We sell packaging machines through dealers, who place and service them in warehouses and small factories. Their customers still wrap mixed pallets by hand, because the loads stand wherever there is floor and no fixed wrapper fits. They need a self-propelled pallet wrapping robot. One person walks it to a load. It then drives round the load alone, lays stretch film from the pallet's deck to the top, cuts it and stops. People pass close by, so touching someone must stop it. With a flat battery, one person must be able to roll it aside. Dealers repair it with hand tools.

| Target or limit | Value |
|---|---|
| Volume | 300 a year |
| Works cost | €7,000, batteries included |
| Loads | pallets 1200 × 800 and 1200 × 1000, 144 mm high; down to 600 × 600; up to 2.2 m high |
| Gap from body to load | at least 100 mm |
| Film roll | 500 wide, 230 across, core 76 mm, 16 kg |
| Film stretch | 230 % and 300 % |
| Film pull on the load | settable, 30 to 90 N |
| Speed round a pallet | 50 m/min among people, 80 behind a fence |
| Bottom to full height | within 35 s |
| Power | 24 V battery, 1,250 W of motors in all |
| Between charges | 30 pallets of 2 minutes |
| Charging | overnight, 110 or 230 V |
| Height | 3.1 m travelling, 3.5 m wrapping |
| Floor space in running order | 2.4 × 1.7 m |
| Mass with film | 600 kg |
| Lifting | forklift, forks 120 × 45 mm |
| Frontal touch that stops it | 30 N at most |
| Site | indoors, dry, slopes to 2 % |
| Safety standard | EN 415-6 |

# The design

The machine has three jobs: follow a load it has never seen, raise a film head past 2.2 m, and stop before it hurts anyone. The 1,250 W and the €7,000 limit how I may do each.

**Following the load without a steering motor**

A scanner and a steering motor would work, but they add a driver, software and set-up at every site. The cost aim rules them out. Instead, a spring turns the front wheels toward the load. A feeler wheel on the same bracket rolls along the pallet and pushes them straight again. Past a corner the feeler loses its support, and the spring steers the robot round.

Driving the front wheels as well would make the spring turn a motor and its cables. I put the drive at the rear, in a bought transaxle whose differential allows for curves. At the brief's limits, 600 kg with 2 % rolling resistance and a 2 % slope needs 600 × 9.81 × 0.04 = 235 N. Film adds 90 N. On 250 mm wheels that is 325 × 0.125 / 2 = 20 N·m each. The 750 W motor through 25:1 gives 25 N·m rated and 57 peak, and 3,000 rpm makes 94 m/min.

With the wheels straight, the steering spring is stretched 142 mm at 4.1 N/mm, so 581 N. It acts 116 mm from the kingpin and gives 67 N·m, or 71 N square to the arm at the feeler, 950 mm out. An arm of 1,150 mm would fill the whole 1.7 m of floor width. The arm stands 65° from the wheels' heading. The feeler's centre is at 148 mm, so its 54 mm tyre meets the edge of the pallet's deck, and it can be set 121 mm higher.

The 35 mm kingpin runs in two 30207 taper roller bearings. If the steering is let go with the wheels straight, the spring can release about 39 J. A polyurethane buffer rated for 50 J catches the arm before the steering slot ends. From full lock the other way it is about 70 J, more than the buffer's rating. The slot's end must take the rest, and that has to be tested. An arm let go like that can also strike someone, so the steering needs a damper. Its place and its force have to be worked out, and how much it delays cornering has to be tested.

**Raising the film head**

The 3.1 m travelling height allows a one-piece mast that ends 2,790 mm up, so I need no telescope. It is a folded 3.04 mm channel, 286 × 210, closed by two back strips with a slot between them. The rails are welded on behind and run down to 45 mm from the floor, so the head can start at the pallet.

I considered a 20 × 4 screw for the lift. Travelling 1,850 mm in 35 s, it would turn at about 790 rpm, above its whirling speed of roughly 700. A thicker screw would do, but would cost more than chain. An 08B chain runs inside the mast over 17-tooth sprockets. The carriage asks 30 N·m, which is 868 N at the 34.6 mm pitch radius. The worm drive is rated for 950 N, and its driver's current limit stops it at 1,600 N.

Acetal wheels of 41.2 mm run in the rails' 42 mm channels, 575 mm apart in height. If the whole 868 N hung at the reel, 250 mm behind the chain, each pair would bear 868 × 250 / 575 = 377 N.

**Stretching film without pulling the load over**

A braked roll would make the load itself stretch the film. A 600 mm square load of 60 kg tips at 60 × 9.81 × 0.3 / 1.5 = 118 N applied 1.5 m up, and I allow 225 N for stretching. So two rubber rollers stretch the film on the carriage, and a sprung dancer sets what the load feels.

A second film motor would give any ratio, but traction, lift and one film motor already use 750 + 250 + 250 W. Gears link the rollers instead: 66 to 20 teeth gives 3.3:1, or 230 %, and 69 to 17 gives 4.06:1, or 306 %. Both pairs add up to 86 teeth, so one centre distance of 107.5 mm serves both, and a pinion block slides 36 mm to change over. At 230 %, the film drive gives 9 N·m at the fast roller, which is 225 N on its 40 mm radius. At 306 % it gives 7.3 N·m, or 183 N, so the film's pull on the slow roller has to help it.

The 27.5 mm gap between the rollers draws in, so a fixed guard and a switched door cover it. A 25 N solenoid pushes the cutter blade forward by 15 mm, and its point pierces the film near the lower edge; whether the film's pull then tears it right across has to be tested.

**Stopping within the bumper's fold**

A stainless spring hoop surrounds the nose. Its ends slide back 2 mm to open the switches, then it folds toward the tiller while the robot brakes. At 60 m/min, 0.05 s of delay and 2.5 m/s² of braking take 50 + 200 = 250 mm, and 262 mm is left. Down a 2 % slope, braking falls to 2.3 m/s², and the same stop takes 50 + 217 = 267 mm. The robot can't sense a slope, so among people the controller must hold it to 50 m/min everywhere, which takes 42 + 151 = 193 mm downhill. Turned wheels bring the tiller nearer the hoop, so the controller reads the steering angle and must slow down further: 48 m/min at 19°, 39 at 27°, 30 at 35° and 17 at 48°. The model still sets 60 straight, then 50, 40, 30 and 18, and its traction driver allows 60; all of these but the 30 must be lowered.

A contact cushion lies under the film carriage. Stop button, bumper, cushion and door act through a two-channel safety relay on the contactor, the drivers and both brakes.

**Walking it, lifting it and rolling it away**

The tiller folds 60° for walking. Its gas spring gives 37 N·m against the folded tiller's 28 and brings it back up. That spring must be the groove-damped type, because a plain one would let the tiller slam.

Two fork pockets, 154 × 54 mm inside, straddle the centre of gravity. For a flat battery, a castor is screwed down through the right deck. It meets the floor after 16 mm. The last 8 mm lift the right drive wheel, and the differential then frees the left one although the motor brake stays on.

**Building 300 a year**

That number doesn't pay for press tools or castings of our own. The chassis, mast and steering bracket are mostly laser-cut, folded and sawn S235, MAG-welded and powder-coated. The base plate is 7.94 mm thick. The hood is 1.52 mm DC01, rolled and TIG-welded. Pins and housings are turned. The two large gears are hobbed from acetal and run on steel pinions.

Wheels, transaxle, worm drive, chain, bearings, gas springs and electrical units are catalogue parts, which also suits dealers. All ball bearings are ordered sealed, because film scraps and dust reach them.

Two 12 V, 120 Ah lead-acid batteries weigh 86 kg. The mass limit allows that, and they serve the cost aim better than lithium.

Two carriage cables run up inside the mast and through an energy chain fixed at mid-height. It needs 925 mm for half the travel and 236 mm for its bow, and 42 links of 28 mm give 1,176. The tiller cable has one slack loop for folding and another for steering.

Assembly starts with the coated chassis, then transaxle, steering, bumper, lift drive and electrical plate. The mast is bolted down with six M12 screws, the slide goes in from the top, and the chain is closed. The film carriage, built on a bench, hangs on two pins while it is bolted. Control box, batteries, decks, hood, tiller and feeler arm follow. For service the hood opens 80° once the tiller is folded, and each deck comes off separately.

**Where it meets the brief**

- Volume: met; no piece needs a press or casting tool, only the roller covers a rubber mould.
- Works cost: not costed; the parts list has to be priced before release. Spring steering, one film motor, lead-acid batteries and catalogue drives serve it.
- Load height: met; film reaches 2,427 mm and starts at 85.
- Pallet sizes and body gap: to be tested. I estimate 115 mm at the smallest load and 175 at a 1200 × 800 pallet.
- Film roll: met; the carriage takes it, 500 wide and 230 across, on cones for a 76 mm core.
- Stretch: met by the gears, 230 and 306 %; the drive's pull at 306 % is to be tested.
- Film pull: to be tested; estimated 20 to 100 N.
- Speed among people: missed. It is to be 50 m/min with the wheels straight, but a 1200 × 800 pallet asks for 18 to 35° of steering, where the limit falls from 48 to 30. This is the price of a narrow bumper. The hoop must be wider on the load's side, so that a stop from 50 m/min has its 42 + 151 = 193 mm in the sharpest corner, even downhill; its shape, and the gap it leaves to the load, have to be worked out.
- Speed behind a fence: 90 m/min on gentle curves, but missed in corners. Side acceleration is held to 1.4 m/s², which at 35° means about 72 m/min. Going faster would cut the margin against tipping, so I ask the buyer whether 72 will do, and about 66 round the smallest load, which asks for 40°.
- Full height: met, 1,842 / 67 = 27.5 s.
- Power: met, 24 V and 1,250 W.
- Pallets between charges: to be tested. At 65 A, two minutes take 52 Wh, and 70 % of 2,880 Wh gives 38 pallets, but lead-acid batteries yield less at so high a current. Their one-hour capacity has to be checked against the 65 Ah that 30 pallets take.
- Charging: met; 84 Ah at 15 A takes 5.6 h, plus the final top-up.
- Height: met; 2,795 mm travelling, and 3,122 with the photocell pole at the top.
- Floor space: 2.09 × 1.50 m at every steering angle with the tiller up; to be checked with the arm's bumper, for which 0.31 m of length is left.
- Mass: met; a sum of the pieces comes to about 510 kg of the 600, above my budget of 446. The missing parts add to it, so the first machine must be weighed.
- Forks: met; 120 × 45 mm in pockets of 154 × 54.
- Frontal touch: missed at the feeler arm, and to be tested on the bumper; estimated 15 N on the nose and 26 at 60° round it. The feeler arm has no contact switch, so a touch there doesn't stop the robot. The arm and its wheel need a soft bumper ahead of them, wired to the safety relay and deep enough to fold until the robot stands; its trip force has to be tested.
- Rolling it aside: to be tested; about 150 N at 510 kg and 3 % rolling resistance, more than the 2 % in normal running because the small castor and the differential drag.
- Walking it: to be tested. With the wheels straight, the steering spring pulls 67 / 1.03 = 65 N sideways at the folded tiller's grips; if one person can't hold that, the spring needs a release.
- Repair with hand tools: not shown. Screws, nuts and circlips hold the drives and electrical units, but the kingpin's bearing cups and the film rollers' discs are pressed in; how dealers change them has to be worked out.
- Slope: met by the drive, 20 N·m asked of 25, and, once the speed limits are lowered, by the bumper on the nose: downhill, a stop from 50 m/min takes 193 mm of the 262 left.
- EN 415-6: to be assessed. Brake delay and tyre grip are calculated, so each robot's stopping distance is measured before delivery.

One hazard and one trade-off remain. The carriage has no anti-fall catch and relies on a chain about twenty times stronger than its load. With people close by, the slide needs a catch that holds it if the chain or its drive fails; how it grips, and how far the slide drops first, have to be worked out, and it adds cost and mass, of which the lift's rating leaves (950 − 868) / 9.81 = 8 kg. Changing the stretch means unscrewing a shroud.

The model below still lacks the catch, the steering damper, the arm's bumper, the wider hoop and the lower speed limits, and it can't be released without them.

design.py (build123d, millimetres) builds the pieces and their assembly, and ends with product, the parts list, where each made piece names the folder of its shop programs. Its other words: bodies: what moves as one, the first standing still; joins: how the copies of a body hold; joints: a tree, each at 0 in the pose drawn; stops: copies that meet at the end of a range; loops: pins that close a linkage; couples: gears, screws, belts and cables; followers: pushed along until they touch; rolls: how it runs on the floor; springs: their two ends; cables: drawn only; order: each copy with the way it comes from, and how far; show: about six seconds of the product at work; along: threaded on before the wire is fixed; bends: pressed aside as the other moves; carries: the load of its use; yearly: how many are made in a year; spec: the ratings, loads, sizes and flows of such a product; drives: what moves each axis; tools: tool points with their payload. Part 1 of 6:

FILE: design.py
"""Self-propelled pallet wrapping robot. The nose points to -y, the robot's left to +x; y = 0 is the hood's hinge line."""
import math
from functools import cache

from build123d import *


# ---------------------------------------------------------------- sizes
# Stock sheet and plate, and the inside radius to which each is folded
THIN, SKIN, COVER, STRIP, WALL, SHEET, PLATE, HEAVY, FOOT_T, KEEPER_T, BLADE_T = 1.21, 1.52, 2.66, 3.04, 3.42, 4.76, 6.35, 7.94, 12.7, 19.05, 0.91
BEND_R = {THIN: 2, SKIN: 2, COVER: 3, STRIP: 4, WALL: 4, SHEET: 5, PLATE: 8, HEAVY: 10}
NEST = 0.7  # a side, between folded pieces that go one into the other: two coats and the brake's scatter
CLEAR = {3: 3.4, 4: 4.5, 5: 5.5, 6: 6.6, 8: 9, 10: 11, 12: 13.5}
PITCH = {3: 0.5, 4: 0.7, 5: 0.8, 6: 1, 8: 1.25, 10: 1.5, 12: 1.75, 16: 2, 20: 2.5}

# Body
HALF_W, DECK_Z, REAR_Y, NOSE_Y, SEAM = 385, 660, 460, -265, 2
BASE_Z, SKIRT_Z, SKIRT_TOP, SKIRT_Y, FRONT_WALL_Y = 373, 45, 230, -285, -125
SIDE_X = HALF_W - COVER
SIDE_IN, UNDER_DECK, UNDER_BASE = SIDE_X - WALL, DECK_Z - COVER, BASE_Z - HEAVY
RECESS_X = 150  # recess for the rails
FORK_W, FORK_H, FORK_Y = 160, 60, (-205, 320)  # the pockets straddle the centre of gravity, at y 102 (171 without batteries)
FORK_Z, INLET_Y = UNDER_BASE - FORK_H / 2, -55
SEAT_X, SEAT_W, SEAT_T = 140, 100, 15
DECK_SCREW_X, DECK_SCREW_Y, DECK_SCREW_Z = 170, (130, 285), 640
DECK_SIDE_Y = (60, 400)
SIDE_CLIPS = [(140, z) for z in (242, 305)]
HINGE_X, HINGE_Z, HINGE_HOLES = 295, DECK_Z + 6, [(-20, 22), (20, 22)]
HOOD_Z, HOOD_OPEN, PULL_Z, PULL_ANGLE, PULL_RISE, PULL_D, PULL_BEND = BASE_Z + 3, 80, 481, 9, 36, 9, 14
STAY_X, STAY_FOOT, STAY_HEAD = 320, (-335, 398), (-140, 630)
HOOD_RIB_Y, HOOD_RIB_H, HINGE_BAR_W = (-170, -7), 30, 40  # the rear rib lies under the hinge leaves
SWITCH_AT, SWITCH_HOLES, PADLOCK_HOLE = (315, 163), [(x, y) for x in (-32, 32) for y in (-32, 32)], (11, 18)

# Traction
AXLE_Y, REAR_D, REAR_W, REAR_X, REAR_HUB = 320, 250, 80, 340, 50
AXLE_Z, PAD_Z, PAD_X, PAD_HOLES = REAR_D / 2, 160, 215, (-42, 42)
HANGER_W, HANGER_OUT, WELD_NUT_AF, WELD_NUT_H, WELD_NUT_HOLE = 116, 42, 17, 8, 12.5  # DIN 929 M10
JACK_GUIDE, JACK_GUIDE_WALL, RAM_D, RAM_L, RAM_SOCKET, RAM_THREAD = 50, 4, 41, 130, 35, 40
JACK_AT, JACK_Z, JACK_L, JACK_TRAVEL, JACK_NUT_H, JACK_HOLE = (-216, FORK_Y[1] - (FORK_W + JACK_GUIDE) / 2), 122, 435, 24, 30, 46
CASTOR_D, CASTOR_TRAIL, CASTOR_DROP, CASTOR_STEM = 80, 24, 66, 35

# Steering: x ahead of the kingpin, y to its left
KINGPIN_Y, STEERED, STEER_RANGE = -395, 19, (-25, 55)  # a 1200 x 800 pallet asks for 18 to 35 degrees, the smallest load for 40; at 58 the tiller would meet the hood
FRONT_D, FRONT_W, FRONT_TRACK = 200, 80, 248
STEER_Z, BOX_HALF, BOX_FRONT, LEVER_Y = 283, 40, 245, -10
HOUSING_Z, LOWER_CUP_Z, UPPER_CUP_Z, TAPER_W = 299, 328, 397, 18.25
KINGPIN_TOP, MAGNET_H, ANGLE_BRACKET_Y, ANGLE_SCREWS = UPPER_CUP_Z + TAPER_W + 34.5, 6, -58, [(x, -84) for x in (-12, 12)]
ANGLE_BRACKET_H = KINGPIN_TOP + MAGNET_H + 10 - BASE_Z
STOP_R, STOP_D, STOP_NECK, STOP_SLEEVE_L = 80, 30, 20, 24
ARM_BUFFER, ARM_BUFFER_R, ARM_BUFFER_GIVE, STOP_BLOCK_W, STOP_BLOCK_H = 60, 388, 28, 60, 80
SPRING_Z, SPRING_POST, SPRING_POST_D, ANCHOR_AT = 312, (128, 20), 28, (-322, -415)
LOCK_PIN_AT, LOCK_PIN_D, BUFFER_X, BUFFER_Z = (290, 62), 10, 240, 322  # the pin is parked ahead of the base plate's nose at every angle
LOCK_HOLE, NIPPLE_Z = (210, 10), 345  # the pin, dropped through the base plate, holds the wheels straight
TILLER_W, TILLER_D, TILLER_WALL, TILLER_R, TILLER_CENTRE = 60, 30, 3, 905, (-563, 480)
TILLER_ARC, TILLER_FOOT, TILLER_NECK, TILLER_FOLD, GLAND_ANGLE = (-23, 34.5), 40, 52, 60, -15.5
HEAD_W, HEAD_D, HEAD_L, HEAD_WALL, TILLER_BUTTONS = 100, 50, 100, 3, (-21, 21)
GRIP_D, GRIP_OUT, GRIP_TOP, GRIP_LOW, GRIP_R = 20, 168, 60, -72, 50
GUARD_D, GUARD_X, GUARD_ENDS, GUARD_TOP, GUARD_R, GUARD_SCREWS = 10, -18, -12, 114, 15, (22, 66)
PIVOT_RISE = 35
STRUT_TAIL, STRUT_HEAD, STRUT_SHUT, STRUT_STROKE = (40, 56), (282, 50), 165, 80
STRUT_PIN_D, STAY_PIN_D = 10, 8  # shoulder screws in the gas springs' eyes
LEVER_BACK = 14  # depth of the tiller lever at its heel
STEER_CLIPS, BASE_CLIP_AT = [(225, 58), (20, 96)], (278, -400)  # the tiller cable's clamps

# Feeler: x along the arm, from the kingpin
ARM_ANGLE = 65
ARM_W, ARM_H, ARM_WALL, ARM_RISE = 50, 40, 2.5, 72
ARM_ROOT, ARM_JOINT, ARM_KNEE, ARM_CREST, SPINDLE_X, BLOCK_L = 290, 522, 625, 740, 950, 60
ARM_Z, ARM_BOLTS, CLAMP_BOLTS = STEER_Z - ARM_H / 2, (430, 494), (-10, 10)
ARM_SLOPE = math.degrees(math.atan2(ARM_RISE, ARM_CREST - ARM_KNEE))
FEELER_D, FEELER_W, FEELER_RIM, FEELER_HUB, FEELER_Z, SPINDLE_D, SPINDLE_TOP = 305, 54, 156, 48, 148, 30, 406

# Bumper
BUMPER_HALF, BUMPER_NOSE, BUMPER_END, BUMPER_Z, BUMPER_H, FACING_T, HOOP_T, BUMPER_TRAVEL = 388, -1020, -312, 35, 100, 6, SKIN, 8
BUMPER_R, BUMPER_SWEEP, BUMPER_FLAT = 350, 65, 10  # the nose, and a short flat on which the roll changes to the flanks' wider radius
POST, POST_W, POST_Y, POST_TOP, BUMPER_BOLTS = 25, 40, -330, 228, (60, 110)
POST_X = BUMPER_HALF - FACING_T - HOOP_T - POST_W / 2
ROD_Z, GUIDE_Y, BALL_BUSH_D, BALL_BUSH_L, BUMPER_SLEEVE = 208, (SKIRT_Y + 6, -175), 24, 30, 10
BUMPER_PIN_Z, BUMPER_PIN_L, BUMPER_PIN_SEAT, BUMPER_PIN_DEPTH = BUMPER_Z + BUMPER_H / 2, 90, 14, 18
BUMPER_SPRING_D, BUMPER_SPRING_WIRE, BUMPER_SPRING_FREE, BUMPER_SPRING_L = 20, 1.2, 68, GUIDE_Y[0] - POST_Y - POST / 2
LIMIT_HOLES, LIMIT_W, BUMPER_SWITCH = (-12.7, 12.7), 17.5, (-276, 150)

# Mast and lift
MAST_HALF, MAST_Y, MAST_BACK, MAST_TOP, FOOT_HALF, GUSSET_H = 143, 200, 410, 2790, 158, 134
MAST_Z = UNDER_DECK + FOOT_T
REAR_IN, RECESS_IN = REAR_Y - COVER, MAST_BACK - COVER  # the rear wall's inner faces
EAR_X, EAR_Y, SUNK_HEAD = 190, 340, 26.88  # the foot's two rear ears
MAST_BOLTS = [(s * x, y) for s in (1, -1) for x, y in ((108, 40), (108, 160), (166, 375))]  # all outside the mast, and flush with the foot
RAIL_X, RAIL_W, RAIL_H, RAIL_WALL = 90, 50, 25, 4  # the wheels stay clear of the channel's root radius of 4, which is left undrawn
RAIL_Y, RAIL_SCREW = MAST_BACK + RAIL_W / 2, (105, 62)
LIP_X, LIP_SCREW_X, SLOT_HALF, SLOT_SCREW_Z = 55, 70, 5.5, (810, 1400, 1990, 2580)
CHAIN_PITCH, CHAIN_ROLLER, CHAIN_LINKS, SPROCKET_TEETH = 12.7, 8.51, 368, 17  # ISO 606 08B-1
SPROCKET_R = CHAIN_PITCH / 2 / math.sin(math.pi / SPROCKET_TEETH)
CHAIN_SPAN = (CHAIN_LINKS - SPROCKET_TEETH) / 2 * CHAIN_PITCH
LIFT_Y, LIFT_Z, LIFT_FACE, LIFT_RANGE = 340, 470, 42, (-8, 1842)
CHAIN_Y, HEAD_Z = LIFT_Y + SPROCKET_R, LIFT_Z + CHAIN_SPAN
LIFT_BOLTS = [(x, y) for x in (-55, 0) for y in (-48, 48)]
WORM_CENTRES, WORM_FLANGE, GEARBOX_W, GEARBOX_SPIGOT, LIFT_SHAFT_D, LIFT_KEY_L = 50, 80, 85, 70, 25, 25  # size 050 worm reducer
SHIELD_X, SHIELD_Y, SHIELD_SCREWS = -98, 272, [(x, 260) for x in (-45, 15)]  # chain guard
CAP_SCREWS, CAP_SCREW_Z, TENSION_Y, FORK_TOP, FORK_HALF = (250, 360), MAST_TOP - 40, (-22, 22), 62, 44
TONGUE_Z, TONGUE_H, KEEPER_Y, KEEPER_Z = 705, 63.5, (389, 400), (718, 756)
ACCESS_D, KEEPER_ACCESS = 18, [(sum(KEEPER_Y) / 2, z) for z in KEEPER_Z]  # for a driver on the keepers' screws
STOP_H, STOP_SCREWS, STOP_BUFFER, STOP_SWITCH = 145, (-55, -125), 32, (52, -13.5)
STOP_Z = (TONGUE_Z - PLATE + LIFT_RANGE[0] - 20, TONGUE_Z + TONGUE_H + PLATE + LIFT_RANGE[1] + 20)
NAMEPLATE_W, NAMEPLATE_H, NAMEPLATE_Z = 210, 100, 1645

# Energy chain to the carriage
DRAG_W, DRAG_H, DRAG_R, DRAG_PITCH, DRAG_LINKS, DRAG_END_L, DRAG_END_SCREWS = 36, 23, 75, 28, 42, 50, (-38, -18)
DRAG_X, DRAG_FIXED_Z, DRAG_MOVING_Z, DRAG_BAR_X, DRAG_BAR_T = 52, 1760, 845, 48, 15
DRAG_WAY, DRAG_BAR_SCREWS, DRAG_ARM_SCREWS = (DRAG_X, DRAG_FIXED_Z - 105), [(DRAG_BAR_X, z) for z in (1790, 2190, 2590)], [(98, 754), (98, 778)]
MAST_CLIPS, CLIP_WAYS = [(320, 940), (320, 1240)], (-14, 14)
LEAD_CLIPS, SMALL_CLIP, SMALL_CLIP_WAY = [(131, z) for z in (2680, 2280, 1880, 1480)], 14, 10  # on the upper lift switch's lead

# Control box: x along the robot, y up, z out of the mast's side
PANEL_W, PANEL_H, PANEL_D, PANEL_Y, PANEL_Z, PANEL_R = 240, 413, 150, 328, 1488, 18
PANEL_BOLTS, PANEL_LOOM = [(x, y) for x in (-90, 50) for y in (-150, 150)], (-70, -100)
PANEL_SCREWS, PANEL_HOLE, SCREEN_Y, RAIL_SCREWS = (-80, 80), 22.3, 80, (-88, 88)
KEY_AT, GAUGE_AT, BUTTONS_AT, SOUNDER_AT, STOP_AT = (50, -36), (-50, -36), [(-65, -92), (0, -92)], (65, -92), (0, -149)

# Film carriage
SLIDE_HALF, SLIDE_Y, SLIDE_TOP, GUIDE_Z, GLIDE_Z, GUIDE_D = 125, 464 + PLATE, 790, (115, 690), (170, 745), 41.2
SLIDE_WINDOWS = (255, 495)
FLOOR_Z, ROOF_Z, FLANGE_H, CARRIAGE_BOLTS, CARRIAGE_PINS, CARRIAGE_BOLT_Z = 60, 603, 75, (-84, 84), (-56, 56), 56
DOWEL, DOWEL_D, DOWEL_L, DOWEL_SEAT, DOWEL_SLIP = "ISO2338 8x20", 8, 20, 7.97, 8.03
UPRIGHTS_AT, UPRIGHT_T, UPRIGHT_W, UPRIGHT_SCREWS, NIP_SCREWS, NIP_TAB_Y = [(32, 525), (-236, 532)], 15, 70, (-22, 22), (160, 335, 510), 730
DOOR_AT, DOOR_POST, DOOR_ARM_W, DOOR_HEEL, DOOR_EDGE, DOOR_OPEN, DOOR_SUNK_HEAD = (-322, 774), 25, 26, 36, (16, 602), 90, 13.44
CATCH_X, CATCH, CATCH_SCREWS, CATCH_GAP, DOOR_MAGNET_H = -40, (60, 18, 32), (-22, 22), 2, 20
PAD_H, PAD_SCREWS = 30, [(140, 540), (140, 700), (262, 572), (-100, 725), (-275, 715), (-280, 512)]
FLOOR_TOP, ROOF_TOP = FLOOR_Z + HEAVY, ROOF_Z + HEAVY
MODULE, GEAR_W, GEAR_Z, SHIFT, BACKLASH = 2.5, 16, 629, 36, 0.25
MOTOR_TEETH, WHEEL_TEETH, PINION_TEETH = 24, (66, 69), (20, 17)  # 230 % and 300 % of stretch
SLOW_AT, FILM_GEARBOX_L = (-30, 655), 80
FAST_AT = (SLOW_AT[0] - MODULE * (WHEEL_TEETH[0] + PINION_TEETH[0]) / 2, SLOW_AT[1])
MOTOR_AT = (SLOW_AT[0], SLOW_AT[1] - MODULE * (WHEEL_TEETH[0] + MOTOR_TEETH) / 2)
HUB_D, HUB_L, HUB_SPIGOT, HUB_PCD = 80, 71, 36, 64
SLEEVE_L, SLEEVE_D, HANDLE_L, DETENT_GROOVE, DETENT_SET = 55, 27.95, 82, (13.3, 2.6), 0.42
SHROUD_D, SHROUD_H, SHROUD_SCREWS = 60, 98, [(0, y) for y in (-41, 41)]
ROLLER_D, ROLLER_CORE, ROLLER_BORE, ROLLER_L, ROLLER_BARE, ROLLER_Z, SHAFT_Z = 80, 70, 62, 514, 4, FLOOR_Z + 18, FLOOR_Z - 4
DISC_D, DISC_BORE, DISC_L, DISC_TIGHT = 63, 24, 20, 0.07
JOURNAL_ROOT, TRACK_ROOT = 0.5, 1  # radii at the roller shafts' shoulders: inside the upper 6004's corner of 0.6, and under the sliding pinion
IDLERS_AT, IDLER_D, IDLER_L, IDLER_Z = [(28, 584), (-232, 763)], 32, 506, FLOOR_Z + 22
DANCER_AT, DANCER_ARM, DANCER_ANGLE, DANCER_SWING, DANCER_HOOK, DANCER_ANCHOR = (-260, 570), 85, 165, 25, 36, (-358, 505)
DANCER_T = 9.53
DANCER_Z = (FLOOR_TOP + 1.2, ROOF_Z - 1.6 - DANCER_T)
CUTTER_AT, CUTTER_ANGLE, CUTTER_STROKE, CUTTER_SCREWS, BLADE_SCREWS = (-302, 647), 155, 15, (-95, -70), (-48, -38)
BLADE_EDGE, BLADE_BEVEL, BLADE_GAP = [(-28, -6), (-10, 60)], 20, 11  # the point stands above the edge of film that has necked in by 35
REEL_AT, FILM_W, FILM_D, FILM_CORE, FILM_Z, REEL_POST_L = (225, 625), 500, 230, 76, FLOOR_Z + 25, 380
POLE_AT, POLE_D, POLE_TOP = (-204, 520), 30, 1280
HOLDER_Z, HOLDER_W, HOLDER_H, PHOTOCELL_Y, POLE_CLIP_Z = 730, 45, 30, 33, POLE_TOP - 6
COVER_AT, COVER_W, COVER_L, COVER_H, PILLARS = (-55, 624), 246, 256, 100 + SKIN, [(-158, 510), (54, 510), (-158, 728)]

# Batteries and electrics
BATTERY_L, BATTERY_W, BATTERY_H, BATTERY_X, BATTERY_Y, TIE_X = 407, 174, 216, 145, -236, 256
TRAY_SCREWS = [(0, -60), (0, -200)]
E_PLATE_AT, E_PLATE_Z, E_PLATE_SCREWS = (263, 230), BASE_Z + 9, [(x, y) for x in (166, 360) for y in (30, 430)]
E_TOP = E_PLATE_Z + PLATE
TRACTION_DRIVER, SMALL_DRIVER, CONTACTOR, FUSE, CHARGER = (90, 130, 48), (62, 84, 40), (50, 56, 72), (30, 76, 36), (130, 230, 72)
TRACTION_DRIVER_AT, SMALL_DRIVERS_AT, CONTACTOR_AT, FUSE_AT, CHARGER_AT = (215, 340), [(315, 362), (315, 244)], (315, 78), (195, 80), (-300, 230)
BOARD_AT, BOARD_W, BOARD_L, BOARD_T, BOARD_HOLES = (212, 198), 96, 70, 1.6, [(x, y) for x in (-43, 43) for y in (-30, 30)]
BOARD_PLUGS = {name: (x, s * (BOARD_L / 2 - 8)) for s, row in ((1, {"J2": -36, "J8": -22, "J10": -3.5, "J9": 15}), (-1, {"J3": -36, "J4": -22, "J5": -8, "J6": 1, "J11": 15, "J7": 29}))
               for name, x in row.items()} | {"J1": (-43, 16), "J12": (-43, -16)}
TILLER_WAY, SWITCH_WAYS, MOTOR_WAY, INLET_WAY, MAST_WAY = (205, -515), [(-280, -90), (280, -90)], (80, 220), (-300, -20), (40, 232)
STRIP_AT, STRIP_WAYS, STRIP_PITCH, STRIP_TIERS = (268, 545), 20, 6.2, [(45, 30), (33, 45), (21, 60)]  # on the rear wall; each tier's half width and height
CARRIAGE_STRIP, CARRIAGE_STRIP_AT, CARRIAGE_WAY, STOP_WAY, EARTH_AT = (24, 60, 22), (-132, 562), (-92, 562), (30, -90), (310, -20)
MAINS_CLIP_AT, SENSOR_WAY, SAFETY_RELAY, SAFETY_RELAY_AT = (0, -2), (-140, 580), (45, 72, 80), (316, 154)
WAY_D, SMALL_WAY_D, BEARER_WAY, BASE_WAYS = 26, 16, (207, 440), [TILLER_WAY, *SWITCH_WAYS, MOTOR_WAY, INLET_WAY]

UP, DOWN, LEFT, RIGHT, AFT, FORE = (0, 0, 1), (0, 0, -1), (1, 0, 0), (-1, 0, 0), (0, 1, 0), (0, -1, 0)
SIDES = (1, -1)
CONE = None  # in a turned outline: a lead-in from one diameter to the next
ON_BASE = (Align.CENTER, Align.CENTER, Align.MIN)


# ---------------------------------------------------------------- sketches and features that many pieces share
def polar(r, angle, centre=(0, 0)):
    return centre[0] + r * math.cos(math.radians(angle)), centre[1] + r * math.sin(math.radians(angle))


def circle_of(count, d, start=0, centre=(0, 0)):
    return [polar(d / 2, start + 360 * k / count, centre) for k in range(count)]


def at(point, z=UP, x=None):
    """A place whose own z axis points along z."""
    return Location(Plane(origin=point, x_dir=x or (AFT if abs(z[0]) > 0.99 else LEFT), z_dir=z))


def outline(points, plane=Plane.XY):
    """A closed outline; a third number rounds that corner."""
    with BuildSketch(plane) as sketch:
        Polygon(*[p[:2] for p in points], align=None)
        for x, y, radius in (p for p in points if len(p) == 3):
            fillet(sketch.vertices().sort_by_distance((x, y, 0))[0], radius)
    return sketch.sketch


def folded(points, t, plane=Plane.XY, radius=None):
    """The section of a folded sheet: the points follow one face, and the metal lies to their left."""
    r = radius or BEND_R[t]
    ways = [(Vector(*b) - Vector(*a)).normalized() for a, b in zip(points, points[1:])]
    near, far = [], []
    for point, a, b in zip(points, ways[:1] + ways, ways + ways[-1:]):
        across = Vector(*point) + Vector(-a.Y - b.Y, a.X + b.X) * t / (1 + a.dot(b))
        turn = a.cross(b).Z
        near.append((*point, r + t * (turn > 0)) if turn else point)
        far.append((across.X, across.Y, r + t * (turn < 0)) if turn else (across.X, across.Y))
    return outline(near + far[::-1], plane)


def rounded(w, h, r=0, plane=Plane.XY, centre=(0, 0), wall=0):
    """A rectangle with round corners; with a wall, the section of a box tube."""
    with BuildSketch(plane) as sketch:
        with Locations(centre):
            RectangleRounded(w, h, r) if r else Rectangle(w, h)
            if wall:
                RectangleRounded(w - 2 * wall, h - 2 * wall, r - wall, mode=Mode.SUBTRACT)
    return sketch.sketch


def nose(radius, length, wall=0, z=0):
    """A half circle toward -y with straight sides of that length; with a wall, a strip of that shape."""
    with BuildSketch(Plane.XY.offset(z)) as sketch:
        for r, mode in [(radius, Mode.ADD), (radius - wall, Mode.SUBTRACT)][:2 if wall else 1]:
            with BuildLine():
                ThreePointArc((-r, 0), (0, -r), (r, 0))
                Polyline((r, 0), (r, length), (-r, length), (-r, 0))
            make_face(mode=mode)
    return sketch.sketch


def turned(outside, inside=None, edge=0.5, z=0):
    """Half the section of a turned piece from its (diameter, length) steps, upward from z. Outer corners are chamfered."""
    def side(steps):
        points, height = [], z
        for d, length in steps:
            points += [] if d is CONE else [Vector(d / 2, height), Vector(d / 2, height + length)]
            height += length
        return points
    bore = inside if isinstance(inside, list) else [(inside or 0, sum(length for _, length in outside))]
    corners, points = side(outside) + side(bore)[::-1], []
    for a, p, b in zip(corners[-1:] + corners, corners, corners[1:] + corners[:1]):
        broken = edge and p.X and (p - a).cross(b - p).Z > 0 and min((p - a).length, (b - p).length) > 2.2 * edge
        points += [p + (q - p).normalized() * edge for q in (a, b)] if broken else [p]
    return outline([(p.X, p.Y) for p in points], Plane.XZ)


def holes(d, points, plane=Plane.XY, depth=3000):
    """Drills the piece that is being built, square to the plane and as deep to either side of it."""
    with Locations(*[plane.location * Pos(*p) for p in points]):
        Cylinder(d / 2, 2 * depth, mode=Mode.SUBTRACT)


def window(sketch, depth=3000):
    extrude(sketch, depth, both=True, mode=Mode.SUBTRACT)


def trim(sketch):
    extrude(sketch, 3000, both=True, mode=Mode.INTERSECT)


def boss(d, length, point=(0, 0, 0), way=UP, mode=Mode.ADD):
    with Locations(at(point, way)):
        Cylinder(d / 2, length, align=ON_BASE, mode=mode)


def block(w, length, h, point=(0, 0, 0), mode=Mode.ADD):
    with Locations(point):
        Box(w, length, h, align=ON_BASE, mode=mode)


def hexagon(across, z=0):
    return outline(circle_of(6, across / math.cos(math.pi / 6)), Plane.XY.offset(z))


KEYS = {16: (5, 5, 3), 20: (6, 6, 3.5), 25: (8, 7, 4)}  # DIN 6885: width, height, depth in the shaft
CLIPS = {12: (11.5, 1), 16: (15.2, 1), 20: (19, 1.2), 30: (28.6, 1.5)}  # DIN 471: groove diameter, ring thickness


def key_place(d, z):
    return at((d / 2 - KEYS[d][2], 0, z), LEFT, UP)


def key_seat(d, z, length):
    """Mills a DIN 6885 seat into the +x side of a shaft."""
    with BuildSketch(Plane(key_place(d, z))) as seat:
        SlotOverall(length, KEYS[d][0])
    extrude(seat.sketch, KEYS[d][1], mode=Mode.SUBTRACT)


def keyway_top(d):
    return d / 2 + KEYS[d][1] - KEYS[d][2] + 0.3


def keyway(d):
    """Broaches a DIN 6885 keyway into the +x side of a bore."""
    window(rounded(keyway_top(d), KEYS[d][0], centre=(keyway_top(d) / 2, 0)))


def groove(d):
    """The step of a DIN 471 circlip groove."""
    return CLIPS[d][0], CLIPS[d][1] + 0.1


# ---------------------------------------------------------------- the parts list
# Every screw that has no lock nut is set with medium threadlocker.
PIECES, PLACES, BODIES = {}, {}, {"chassis": []}
S235, S355, DC01, C45, FREE_CUTTING = "mild steel S235", "structural steel S355", "steel DC01", "steel C45", "free-cutting steel 11SMnPb30"
ALUMINIUM, ACETAL, STAINLESS = "aluminium 6061-T6", "acetal (POM)", "stainless steel 304"
BLACK, RED, ZINC, YELLOW_ZINC = "#141416 paint", "#e3173e paint", "zinc steel", "#8a8430 zinc steel"


def listed(name, entry, body, places):
    """Enters a piece with the places of its copies; body is one name, or one for each copy."""
    PIECES[name], PLACES[name] = entry, places if isinstance(places, list) else [places]
    for k in range(len(PLACES[name])):
        BODIES.setdefault(body if isinstance(body, str) else body[k], []).append(f"{name}-{k + 1}")


def made(name, material, finish, body, places, **more):
    listed(name, {"folder": name.lower().replace(" ", "_"), "material": material, "finish": finish, **more}, body, places)


def bought(name, what, material, finish, grams, body, places, **more):
    listed(name, {"bought": what, "material": material, "finish": finish, "grams": grams, **more}, body, places)


def standard(name, what, body, places, **more):
    listed(name, {"bought": what, **more}, body, places)


def bearings(name, number, inner_body, outer_body, places):
    standard(name + " inner", f"BEARING {number}", inner_body, places)
    standard(name + " outer", f"BEARING {number}", outer_body, places)


def circlips(name, d, body, places):
    bought(name, f"shaft circlip DIN 471 {d} x {CLIPS[d][1]}", "spring steel", "blackened steel", round(d * d / 300, 1), body, places, flexible=True)


def keys(name, d, length, body, places):
    w, h, _ = KEYS[d]
    bought(name, f"parallel key DIN6885 A {w} x {h} x {length}, steel C45", C45, "steel", round(w * h * length * 0.0076), body, places)


def thread(d, start, end, male=False, pitch=None):
    return {"male": male, "d": d, "pitch": pitch or PITCH[d], "from": list(start), "to": list(end)}


def shoulder_screws(name, d, length, body, places):
    m, tip = SHOULDER[d][2:]
    bought(name, f"shoulder screw ISO 7379 {d} x {length}, M{m}", "steel", ZINC, round(d * d * (length + 20) * 0.0062), body, places,
           threads=[thread(m, (0, 0, -length), (0, 0, -length - tip), True)])


def panel_nuts(name, d, body, places, pitch=1):
    bought(name, f"hex lock nut M{d}x{pitch}, {d + 5} across flats, 4 high", "brass C360", "nickel", 5, body, places, threads=[thread(d, (0, 0, 0), (0, 0, 4), pitch=pitch)])


def bushes(name, d, body, places):
    bought(name, f"flanged plain bush {d} x {d + 2} x {BUSHES[d]}, flange {d + 8}, plastic", "pa6", "grey plastic", 1, body, places)


# ---------------------------------------------------------------- standard parts
HEXAGONS = {4: (7, 2.8, 3.2), 5: (8, 3.5, 4.7), 6: (10, 4, 5.2), 8: (13, 5.3, 6.8), 10: (16, 6.4, 8.4), 12: (18, 7.5, 10.8), 16: (24, 10, 14.8), 20: (30, 12.5, 18)}  # flats, head, nut
BUTTON_HEADS = {3: (5.7, 2), 4: (7.6, 2.5), 5: (9.5, 3), 6: (10.5, 4), 8: (14, 5)}  # head, key
CAP_HEADS = {3: (5.5, 2.5), 4: (7, 3), 5: (8.5, 4), 6: (10, 5), 8: (13, 6), 10: (16, 8), 12: (18, 10)}
WASHERS, BUSHES = {6: (6.4, 12, 1.6), 10: (10.5, 20, 2), 16: (17, 30, 3)}, {12: 9}
CLINCH = {5: (6.4, 8.7, 2), 6: (8.7, 11, 4)}  # hole, body, its height
SHOULDER = {8: (13, 5.5, 6, 11), 10: (16, 7, 8, 13), 12: (18, 9, 10, 16)}  # head, its height, thread, its length
RACES = {6000: (10, 15.1, 26, 8), 6001: (12, 17.1, 28, 8), 6004: (20, 27, 42, 12), 6204: (20, 28.6, 47, 14)}


@cache
def make_fastener(name):
    kind, size = name.split()
    d, length = (*map(int, size[1:].split("x")), 0)[:2]
    with BuildPart() as part:
        if length:
            boss(d, length, way=UP if kind == "STUD" else DOWN)
        if kind == "CLINCH":
            revolve(turned([(CLINCH[d][0], 0.9), CLINCH[d][1:]], d, 0, -0.9))
        elif kind == "ISO4017":
            extrude(hexagon(HEXAGONS[d][0]), HEXAGONS[d][1])
        elif kind == "ISO4762":
            boss(CAP_HEADS[d][0], d)
            window(hexagon(CAP_HEADS[d][1], d), 0.55 * d)
        elif kind == "ISO7380":
            head, key = BUTTON_HEADS[d]
            revolve(outline([(0, 0), (head / 2, 0), (head / 2, 0.1 * d), (0.42 * head, 0.32 * d), (0.25 * head, 0.55 * d), (0, 0.55 * d)], Plane.XZ))
            window(hexagon(key, 0.55 * d), 0.35 * d)
        elif kind == "ISO10642":
            revolve(outline([(0, 0), (0, -0.62 * d), (d / 2, -0.62 * d), (1.12 * d, 0)], Plane.XZ))
            window(hexagon(2 * d / 3), 0.36 * d)
        elif kind == "ISO4026":
            window(hexagon(d / 2), d / 2)
        elif kind == "ISO7089":
            revolve(turned([WASHERS[d][1:]], WASHERS[d][0], 0))
        elif kind in ("ISO4032", "ISO10511"):
            extrude(hexagon(HEXAGONS[d][0]), HEXAGONS[d][2])
            if kind == "ISO10511":
                boss(0.9 * HEXAGONS[d][0], max(HEXAGONS[d][2] + 0.3 * d, 5))
            holes(d, [(0, 0)])
    return part.part


@cache
def make_ring(bore, outside, length, edge=0):
    with BuildPart() as part:
        revolve(turned([(outside, length)], bore, edge))
    return part.part


def make_inner_ring(number, corner=0):
    bore, split, _, width = RACES[number]
    return make_ring(bore, split, width, corner)


def make_outer_ring(number):
    _, split, outside, width = RACES[number]
    return make_ring(split + 0.1, outside, width)


@cache
def make_circlip(d):
    seat, t = CLIPS[d]
    with BuildPart() as part:
        boss(1.25 * d, t)
        block(4, 9, t, (0.6 * d, 0, 0))
        holes(seat, [(0, 0)])
        window(rounded(d, 1.5, centre=(d / 2, 0)))
    return part.part


@cache
def make_key(width, height, length):
    with BuildPart() as part:
        with BuildSketch():
            SlotOverall(length, width)
        extrude(amount=height)
    return part.part


@cache
def make_shoulder_screw(d, length):
    head, high, m, tip = SHOULDER[d]
    with BuildPart() as part:
        revolve(turned([(m, tip), (d - 0.03, length), (head, high)], edge=0.3, z=-length - tip))
        window(hexagon(d / 2, high), high / 2)
    return part.part


@cache
def make_bush(d):
    with BuildPart() as part:
        revolve(turned([(d + 2.08, BUSHES[d] - 1), (d + 8, 1)], d + 0.08, 0, 1 - BUSHES[d]))
    return part.part


@cache
def make_panel_nut(d):
    with BuildPart() as part:
        extrude(hexagon(d + 5), 4)
        holes(d, [(0, 0)])
    return part.part


@cache
def make_buffer(d, height, stud, length):
    with BuildPart() as part:
        boss(d, height)
        fillet(part.edges().sort_by(Axis.Z)[-1], d / 6)
        boss(stud, length, way=DOWN)
    return part.part


def gas_spring_eye(x, pin):
    boss(pin + 7, 19, (x, 0, -9.5))
    holes(pin + 0.1, [(x, 0)])


def make_gas_tube(shortest, longest, pin):
    """The tube of a gas spring along x; the piston meets its ends at these lengths between the eyes."""
    with BuildPart() as part:
        boss(8, 10, (5, 0, 0), LEFT)
        boss(18, shortest - 28, (14, 0, 0), LEFT)
        boss(14.2, longest - shortest + 8, (20, 0, 0), LEFT, Mode.SUBTRACT)
        boss(8.1, shortest, (20, 0, 0), LEFT, Mode.SUBTRACT)
        gas_spring_eye(0, pin)
    return part.part


def make_gas_rod(shortest, length, pin):
    with BuildPart() as part:
        boss(14, 8, (20 + length - shortest, 0, 0), LEFT)
        boss(8, shortest - 25, (20 + length - shortest, 0, 0), LEFT)
        gas_spring_eye(length, pin)
    return part.part


def make_extension_spring(length, outer, wire, coils, post):
    """Along z, with a loop round a post at each end."""
    lead = post / 2 + 3.2 * wire
    step, r = (length - 2 * lead) / coils, outer / 2
    ribs = [p for k in range(coils) for p in ((r - 0.7 * wire, lead + k * step), (r, lead + (k + 0.5) * step))]
    with BuildPart() as part:
        revolve(outline([*ribs, (r - 0.7 * wire, length - lead), (r - wire, length - lead), (r - wire, lead)], Plane.XZ))
        for z, way in ((0, 1), (length, -1)):
            with Locations(at((0, 0, z), LEFT)):
                Torus((post + wire) / 2, wire / 2)
            boss(0.8 * wire, 3.2 * wire, (0, 0, z + way * (post + wire) / 2), (0, 0, way))
            with Locations((0, 0, z + way * (lead + 0.3 * wire))):
                Box(wire, outer - 1.5 * wire, wire)
    return part.part


def spoked_centre(rim, width, hub, length, spokes, web=5):
    """Adds a cast wheel centre about z: rim, hub, web and spokes."""
    revolve(turned([(rim, width)], rim - 14, 1, -width / 2))
    boss(hub, length, (0, 0, -length / 2))
    if web:
        Cylinder(rim / 2 - 3, web)
    with PolarLocations((rim + hub) / 4 - 3, spokes):
        Box((rim - hub) / 2, 7 if web else 24, 0.75 * min(width, length))


@cache
def make_solid_tyre(d, rim, width):
    with BuildPart() as part:
        Cylinder(d / 2, width)
        fillet(part.edges().filter_by(GeomType.CIRCLE), 7)
        holes(rim, [(0, 0)])
    return part.part


@cache
def make_limit_switch():
    with BuildPart() as part:
        extrude(rounded(49, 24, 2, centre=(0, 6)), LIMIT_W)
        block(6, 3, 10, (-20, 19, 3.75))
        holes(4.3, [(x, 0) for x in LIMIT_HOLES])
    return part.part


@cache
def make_limit_lever():
    with BuildPart() as part:
        extrude(folded([(-23, 20.5), (-16, 20.5), (26, 40.4), (33, 40.4)], 0.6, Plane.XY.offset(5.75), 1), 6)
    return part.part


def limit_switches(name, trip, places):
    what = f"leaf lever limit switch, 10 A, two poles, trips at {trip} mm, 10 mm of lever travel"
    bought(name, what, "bakelite", "black plastic", 30, "chassis", places)
    bought(name + " lever", what, "stainless spring steel 301", "steel", 2, "chassis", places, flexible=True)
    standard(name + " screw", "ISO4762 M4x22", "chassis", [p * Pos(x, 0, LIMIT_W) for p in places for x in LIMIT_HOLES], finish=ZINC)


@cache
def make_barrel_sensor(d, length):
    """Its sensing face is at z = 0."""
    with BuildPart() as part:
        revolve(turned([(d, length), (d - 4, 6)]))
    return part.part


TAPER_ROLLER_BEARING_BORE = 35  # bore
TAPER_ROLLER_BEARING_OD = 72  # outside diameter
TAPER_ROLLER_BEARING_T = 18.25  # width in all, back to back
TAPER_ROLLER_BEARING_B = 17  # width of the inner ring
TAPER_ROLLER_BEARING_CW = 15  # width of the outer ring
TAPER_ROLLER_BEARING_RI = 1.5  # inner ring: corner radius at the back, smallest
TAPER_ROLLER_BEARING_RO = 1.5  # outer ring: corner radius at the back, smallest
TAPER_ROLLER_BEARING_ROLLER = 8.7  # roller diameter, middle
TAPER_ROLLER_BEARING_N = 17  # rollers
TAPER_ROLLER_BEARING_ANGLE = 13.856  # outer raceway from the axis
TAPER_ROLLER_BEARING_LEAN = 11.931  # roller axis from the shaft's axis
TAPER_ROLLER_BEARING_APEX = -117.359  # height where the cones meet
TAPER_ROLLER_BEARING_S = 129.395  # from there to the roller's middle


def make_taper_roller_bearing_outer_ring():
    slope = math.tan(math.radians(TAPER_ROLLER_BEARING_ANGLE))
    with BuildPart() as ring:
        Cylinder(TAPER_ROLLER_BEARING_OD / 2, TAPER_ROLLER_BEARING_CW, align=(Align.CENTER, Align.CENTER, Align.MIN))
        fillet(ring.edges().filter_by(GeomType.CIRCLE).sort_by(Axis.Z)[0], TAPER_ROLLER_BEARING_RO)
        Cone(0.04 - TAPER_ROLLER_BEARING_APEX * slope, 0.04 + (TAPER_ROLLER_BEARING_CW - TAPER_ROLLER_BEARING_APEX) * slope, TAPER_ROLLER_BEARING_CW, align=(Align.CENTER, Align.CENTER, Align.MIN), mode=Mode.SUBTRACT)
    return ring.part


def make_taper_roller_bearing_inner_ring():
    half = math.radians(TAPER_ROLLER_BEARING_ANGLE - TAPER_ROLLER_BEARING_LEAN)  # the roller's own taper
    slope = math.tan(math.radians(TAPER_ROLLER_BEARING_LEAN) - half)
    long = 0.68 * TAPER_ROLLER_BEARING_B
    low, high = TAPER_ROLLER_BEARING_T - 0.87 * TAPER_ROLLER_BEARING_B, TAPER_ROLLER_BEARING_T - 0.19 * TAPER_ROLLER_BEARING_B  # the raceway lies between two ribs
    r_low, r_high = (low - TAPER_ROLLER_BEARING_APEX) * slope + 0.05, (high - TAPER_ROLLER_BEARING_APEX) * slope + 0.05
    cage = (TAPER_ROLLER_BEARING_BORE + TAPER_ROLLER_BEARING_OD) / 4 + 0.2 * TAPER_ROLLER_BEARING_ROLLER
    flare = 0.41 * TAPER_ROLLER_BEARING_B * math.tan(math.radians(TAPER_ROLLER_BEARING_LEAN))
    with BuildPart() as ring:
        with Locations((0, 0, (low + high) / 2)):
            Cone(cage - flare, cage + flare, 0.82 * TAPER_ROLLER_BEARING_B)
            Cone(cage - flare - 0.12 * TAPER_ROLLER_BEARING_ROLLER, cage + flare - 0.12 * TAPER_ROLLER_BEARING_ROLLER, 0.82 * TAPER_ROLLER_BEARING_B, mode=Mode.SUBTRACT)
        with Locations(*[Rot(0, 0, 360 * k / TAPER_ROLLER_BEARING_N) * Pos(0, 0, TAPER_ROLLER_BEARING_APEX) * Rot(0, TAPER_ROLLER_BEARING_LEAN, 0) * Pos(0, 0, TAPER_ROLLER_BEARING_S) for k in range(TAPER_ROLLER_BEARING_N)]):
            Cone((TAPER_ROLLER_BEARING_S - long / 2) * math.tan(half), (TAPER_ROLLER_BEARING_S + long / 2) * math.tan(half), long)
        with BuildSketch(Plane.XZ):
            Polygon((TAPER_ROLLER_BEARING_BORE / 2, TAPER_ROLLER_BEARING_T - TAPER_ROLLER_BEARING_B), (r_low + 0.12 * TAPER_ROLLER_BEARING_ROLLER, TAPER_ROLLER_BEARING_T - TAPER_ROLLER_BEARING_B), (r_low + 0.12 * TAPER_ROLLER_BEARING_ROLLER, low), (r_low, low), (r_high, high),
                    (r_high + 0.35 * TAPER_ROLLER_BEARING_ROLLER, high), (r_high + 0.35 * TAPER_ROLLER_BEARING_ROLLER, TAPER_ROLLER_BEARING_T), (TAPER_ROLLER_BEARING_BORE / 2, TAPER_ROLLER_BEARING_T), align=None)
        revolve(axis=Axis.Z)
        fillet(ring.edges().filter_by(GeomType.CIRCLE).group_by(Axis.Z)[-1].sort_by(SortBy.RADIUS)[0], TAPER_ROLLER_BEARING_RI)
    return ring.part


BALL_PLUNGER_D = 8  # thread, M
BALL_PLUNGER_L = 16  # body length, without the nose
BALL_PLUNGER_NOSE = 4.5  # ball diameter
BALL_PLUNGER_S = 1.5  # stroke; the nose stands out as far
BALL_PLUNGER_SLOT = 1.2  # screwdriver slot's width; 0 with a hexagon socket
BALL_PLUNGER_HEX = 0  # hexagon socket across flats; 0 with a slot
BALL_PLUNGER_DEEP = 1.5  # depth of the slot or socket


def make_ball_plunger_body():
    r = BALL_PLUNGER_NOSE / 2
    lip = 0.12 * r
    mouth = math.sqrt(r * r - max(0, r - BALL_PLUNGER_S - lip) ** 2) + 0.02
    with BuildPart() as body:
        with Locations((0, 0, -BALL_PLUNGER_L / 2)):
            Cylinder(BALL_PLUNGER_D / 2, BALL_PLUNGER_L)
        chamfer(body.edges().filter_by(GeomType.CIRCLE), 0.08 * BALL_PLUNGER_D)
        with Locations((0, 0, -lip / 2)):
            Cylinder(mouth, lip, mode=Mode.SUBTRACT)  # rolled in, keeps the ball
        with Locations((0, 0, -lip - 0.3 * BALL_PLUNGER_L)):
            Cylinder(r + 0.05, 0.6 * BALL_PLUNGER_L, mode=Mode.SUBTRACT)  # room for the spring
        if BALL_PLUNGER_SLOT:
            with Locations((0, 0, BALL_PLUNGER_DEEP / 2 - BALL_PLUNGER_L)):
                Box(2 * BALL_PLUNGER_D, BALL_PLUNGER_SLOT, BALL_PLUNGER_DEEP, mode=Mode.SUBTRACT)
        else:
            with BuildSketch(Plane.XY.offset(-BALL_PLUNGER_L)):
                RegularPolygon(BALL_PLUNGER_HEX / 2, 6, major_radius=False)
            extrude(amount=BALL_PLUNGER_DEEP, mode=Mode.SUBTRACT)
    return body.part


def make_ball_plunger_ball():
    with BuildPart() as ball:
        with Locations((0, 0, BALL_PLUNGER_S - BALL_PLUNGER_NOSE / 2)):
            Sphere(BALL_PLUNGER_NOSE / 2)
    return ball.part


INDEX_PLUNGER_D = 12  # body's thread
INDEX_PLUNGER_PITCH = 1.5  # thread pitch, fine
INDEX_PLUNGER_PIN = 6  # pin diameter, hardened, -0.02 to -0.05
INDEX_PLUNGER_TRAVEL = 6  # the pin stands out by, and draws back by
INDEX_PLUNGER_THREAD = 20  # thread length under the hexagon
INDEX_PLUNGER_AF = 14  # hexagon across flats
INDEX_PLUNGER_HEX = 7  # hexagon height
INDEX_PLUNGER_KNOB = 25  # knob diameter
INDEX_PLUNGER_KNOBH = 24  # knob height


def make_index_plunger_body():
    with BuildPart() as body:
        Cylinder(INDEX_PLUNGER_D / 2, INDEX_PLUNGER_THREAD, align=(Align.CENTER, Align.CENTER, Align.MAX))
        chamfer(body.edges().group_by(Axis.Z)[0], 0.6 * INDEX_PLUNGER_PITCH)
        with BuildSketch():
            RegularPolygon(INDEX_PLUNGER_AF / 2, 6, major_radius=False)
        extrude(amount=INDEX_PLUNGER_HEX)
        Cylinder(INDEX_PLUNGER_PIN / 2 + 0.03, 4 * INDEX_PLUNGER_THREAD, mode=Mode.SUBTRACT)
    return body.part

def make_index_plunger_plunger():
    low, r = INDEX_PLUNGER_HEX + 0.3, INDEX_PLUNGER_KNOB / 2  # the knob's underside
    with BuildPart() as plunger:
        with Locations((0, 0, -INDEX_PLUNGER_THREAD - INDEX_PLUNGER_TRAVEL)):
            Cylinder(INDEX_PLUNGER_PIN / 2, INDEX_PLUNGER_THREAD + INDEX_PLUNGER_TRAVEL + low + 1, align=(Align.CENTER, Align.CENTER, Align.MIN))
        chamfer(plunger.edges().group_by(Axis.Z)[0], 0.08 * INDEX_PLUNGER_PIN)
        with BuildSketch(Plane.XZ):
            with BuildLine():
                neck = Spline((0.62 * r, low), (0.94 * r, low + 0.55 * INDEX_PLUNGER_KNOBH), tangents=((-0.1, 1), (1, 0.9)))
                rim = ThreePointArc(neck @ 1, (r, low + 0.65 * INDEX_PLUNGER_KNOBH), (0.93 * r, low + 0.76 * INDEX_PLUNGER_KNOBH))
                crown = Spline(rim @ 1, (0, low + INDEX_PLUNGER_KNOBH), tangents=((-0.6, 0.5), (-1, 0)))
                Polyline(crown @ 1, (0, low), neck @ 0)
            make_face()
        revolve(axis=Axis.Z)
    return plunger.part


# ---------------------------------------------------------------- chassis: one MAG weldment
STEER = Pos(0, KINGPIN_Y, 0) * Rot(0, 0, -90 - STEERED)
STOP_POST_AT = (0, KINGPIN_Y + STOP_R)
ARM_STOP_ANGLE = STEER_RANGE[1] + ARM_ANGLE - 90
ARM_STOP = Pos(0, KINGPIN_Y, ARM_Z) * Rot(0, 0, -ARM_STOP_ANGLE) * at((-ARM_BUFFER_R, ARM_W / 2 + ARM_BUFFER - ARM_BUFFER_GIVE, 0), FORE)


def feet(centre, size):
    """The two screw holes in the foot of an electrical unit."""
    return [(centre[0], centre[1] + s * (size[1] / 2 + 7)) for s in SIDES]


def make_base_plate():
    notch = RECESS_X + COVER
    with BuildPart() as part:
        extrude(Pos(0, NOSE_Y) * nose(HALF_W + 3, SEAM - NOSE_Y), HEAVY)
        extrude(outline([(-SIDE_IN, 0), (SIDE_IN, 0), (SIDE_IN, REAR_IN), (notch, REAR_IN, 8), (notch, RECESS_IN),
                         (-notch, RECESS_IN), (-notch, REAR_IN, 8), (-SIDE_IN, REAR_IN)]), HEAVY)
        window(rounded(190, FORK_W - 44, 20, centre=(E_PLATE_AT[0] - 10, FORK_Y[1])))  # the rear fork channel closes it
        window(rounded(CHARGER[0] - 30, CHARGER[1] - 20, 20, centre=CHARGER_AT))  # the charger's foot closes it
        holes(88.4, [(0, KINGPIN_Y)])
        holes(32.4, [JACK_AT, STOP_POST_AT])
        holes(CLEAR[5], [MAINS_CLIP_AT, BASE_CLIP_AT])
        holes(LOCK_PIN_D + 0.5, [(LOCK_HOLE[1], KINGPIN_Y - LOCK_HOLE[0])])
        holes(WAY_D, BASE_WAYS)
        holes(CLEAR[12], [ANCHOR_AT])
        holes(8, [(s * TIE_X, BATTERY_Y) for s in SIDES] + [(x, LIFT_Y + y) for x, y in LIFT_BOLTS])
        holes(6, E_PLATE_SCREWS + TRAY_SCREWS)
        holes(5, [*feet(CHARGER_AT, CHARGER), *SHIELD_SCREWS, EARTH_AT, *[(x, KINGPIN_Y + y) for x, y in ANGLE_SCREWS]])
    return part.part


def side_plate():
    top = UNDER_DECK - BEND_R[COVER]
    with BuildPart() as part:
        extrude(folded([(SIDE_X - 38, SKIRT_Z), (SIDE_X, SKIRT_Z), (SIDE_X, top)], WALL, Plane.XZ), REAR_Y, both=True)
        trim(outline([(SKIRT_Y, 0), (AXLE_Y - 140, 0), (AXLE_Y - 140, AXLE_Z + 140, 135), (REAR_Y, AXLE_Z + 140), (REAR_Y, top), (SEAM, top),
                      (SEAM, UNDER_BASE), (FRONT_WALL_Y, UNDER_BASE), (FRONT_WALL_Y, SKIRT_TOP, 6), (SKIRT_Y, SKIRT_TOP, 6)], Plane.YZ))
        window(rounded(FORK_W + 0.4, FORK_H + 0.4, 6, Plane.YZ, (FORK_Y[1], FORK_Z)))
        holes(4, [(BUMPER_SWITCH[0], BUMPER_SWITCH[1] + z) for z in LIMIT_HOLES], Plane.YZ)
        holes(5, [(y, DECK_SCREW_Z) for y in DECK_SIDE_Y], Plane.YZ)
    return part.part


def make_left_side_plate():
    with BuildPart() as part:
        add(side_plate())
        window(rounded(28, 20.5, 2, Plane.YZ, (INLET_Y, FORK_Z)))  # IEC 60320 C14 inlet
        holes(3, [(INLET_Y + s * 20, FORK_Z) for s in SIDES], Plane.YZ)
        holes(CLEAR[5], SIDE_CLIPS, Plane.YZ)
    return part.part


def make_right_side_plate():
    with BuildPart() as part:
        add(side_plate())
        mirror(about=Plane.YZ, mode=Mode.REPLACE)
    return part.part


def make_front_wall():
    with BuildPart() as part:
        extrude(outline([(16 - SIDE_IN, 52), (SIDE_IN - 16, 52), (SIDE_IN, 68), (SIDE_IN, UNDER_BASE), (-SIDE_IN, UNDER_BASE), (-SIDE_IN, 68)]), STRIP)
        holes(SMALL_WAY_D, [(x, BUMPER_SWITCH[1]) for x, _ in SWITCH_WAYS])
    return part.part


def make_rear_wall():
    with BuildPart() as part:
        extrude(folded([(SIDE_IN, REAR_Y), (RECESS_X, REAR_Y), (RECESS_X, MAST_BACK), (-RECESS_X, MAST_BACK), (-RECESS_X, REAR_Y), (-SIDE_IN, REAR_Y)],
                       COVER, Plane.XY.offset(SKIRT_Z)), UNDER_DECK - SKIRT_Z)
        for s in SIDES:
            window(rounded(190, 2 * (AXLE_Z + 140), 20, Plane.XZ, (s * HALF_W, 0)))
            holes(CLEAR[6], [(s * RAIL_SCREW[0], RAIL_SCREW[1])], Plane.XZ)
            holes(CLINCH[6][0], [(s * LIP_SCREW_X, STOP_Z[0] + z) for z in STOP_SCREWS], Plane.XZ)
        holes(WAY_D, [(STOP_WAY[0], STOP_Z[0] + STOP_WAY[1])], Plane.XZ)
        holes(4, [(STRIP_AT[0] + x, STRIP_AT[1]) for x in RAIL_SCREWS], Plane.XZ)
    return part.part


def make_fork_channel():
    with BuildPart() as part:
        extrude(rounded(FORK_W, FORK_H, 6, wall=3), HALF_W, both=True)
    return part.part


def make_mast_bearer():
    high = UNDER_DECK - SEAT_T - BASE_Z
    with BuildPart() as part:
        extrude(outline([(10, 0), (RECESS_IN, 0), (RECESS_IN, high), (10, high)]), SHEET)
        for y in (115, 300):
            window(rounded(130, 160, 25, centre=(y, high / 2)))
        holes(WAY_D, [(BEARER_WAY[0], BEARER_WAY[1] - BASE_Z)])
    return part.part


def mast_seat(side):
    with BuildPart() as part:
        extrude(rounded(SEAT_W, SEAT_T, plane=Plane.XZ.offset(-SEAM)), SEAM - RECESS_IN)
        holes(12, [(x - side * SEAT_X, y) for x, y in MAST_BOLTS if x * side > 0])
        holes(5, [(side * (DECK_SCREW_X - SEAT_X), y) for y in DECK_SCREW_Y])
    return part.part


def make_left_mast_seat():
    return mast_seat(1)


def make_right_mast_seat():
    return mast_seat(-1)


def make_hinge_bar():  # carries the hood, so that a deck comes off by itself
    with BuildPart() as part:
        extrude(rounded(SIDE_IN - SEAT_X - SEAT_W / 2, HINGE_BAR_W, centre=((SIDE_IN + SEAT_X + SEAT_W / 2) / 2, 0)), -HEAVY)
        holes(5, [(HINGE_X + x, 0) for x, _ in HINGE_HOLES])
    return part.part


def make_axle_hanger():  # its yoke goes round the rear fork channel and up to the base plate
    high, yoke = UNDER_BASE - PAD_Z, FORK_W / 2 + 18
    side = [(HANGER_W / 2, -1), (HANGER_W / 2, 60), (yoke, high - FORK_H - 10), (yoke, high)]
    with BuildPart() as part:
        extrude(folded([(-25, 0), (HANGER_OUT, 0), (HANGER_OUT, high)], PLATE, Plane.XZ), yoke, both=True)
        trim(outline(side + [(-y, z) for y, z in side[::-1]], Plane.YZ))
        window(rounded(FORK_W + 1, 2 * FORK_H, 5, Plane.YZ, (FORK_Y[1] - AXLE_Y, high)))
        holes(WELD_NUT_HOLE, [(0, y) for y in PAD_HOLES])
    return part.part


def make_weld_nut():
    with BuildPart() as part:
        extrude(hexagon(WELD_NUT_AF), WELD_NUT_H)
        boss(WELD_NUT_HOLE - 0.2, 1, way=DOWN)
        holes(10, [(0, 0)])
    return part.part


def make_hanger_gusset():
    high, web = UNDER_BASE - FORK_H - PAD_Z, HANGER_OUT - PLATE
    with BuildPart() as part:
        extrude(outline([(-22, PLATE), (web - 10, PLATE), (web, PLATE + 10), (web, high), (-60, high)]), PLATE)
    return part.part


def make_bumper_guide():  # a side's three are reamed through one jig after welding
    reach = SIDE_IN - POST_X
    with BuildPart() as part:
        block(reach + 20, 40, BALL_BUSH_L, ((reach - 20) / 2, 0, 0))
        holes(BALL_BUSH_D, [(0, 0)])
    return part.part
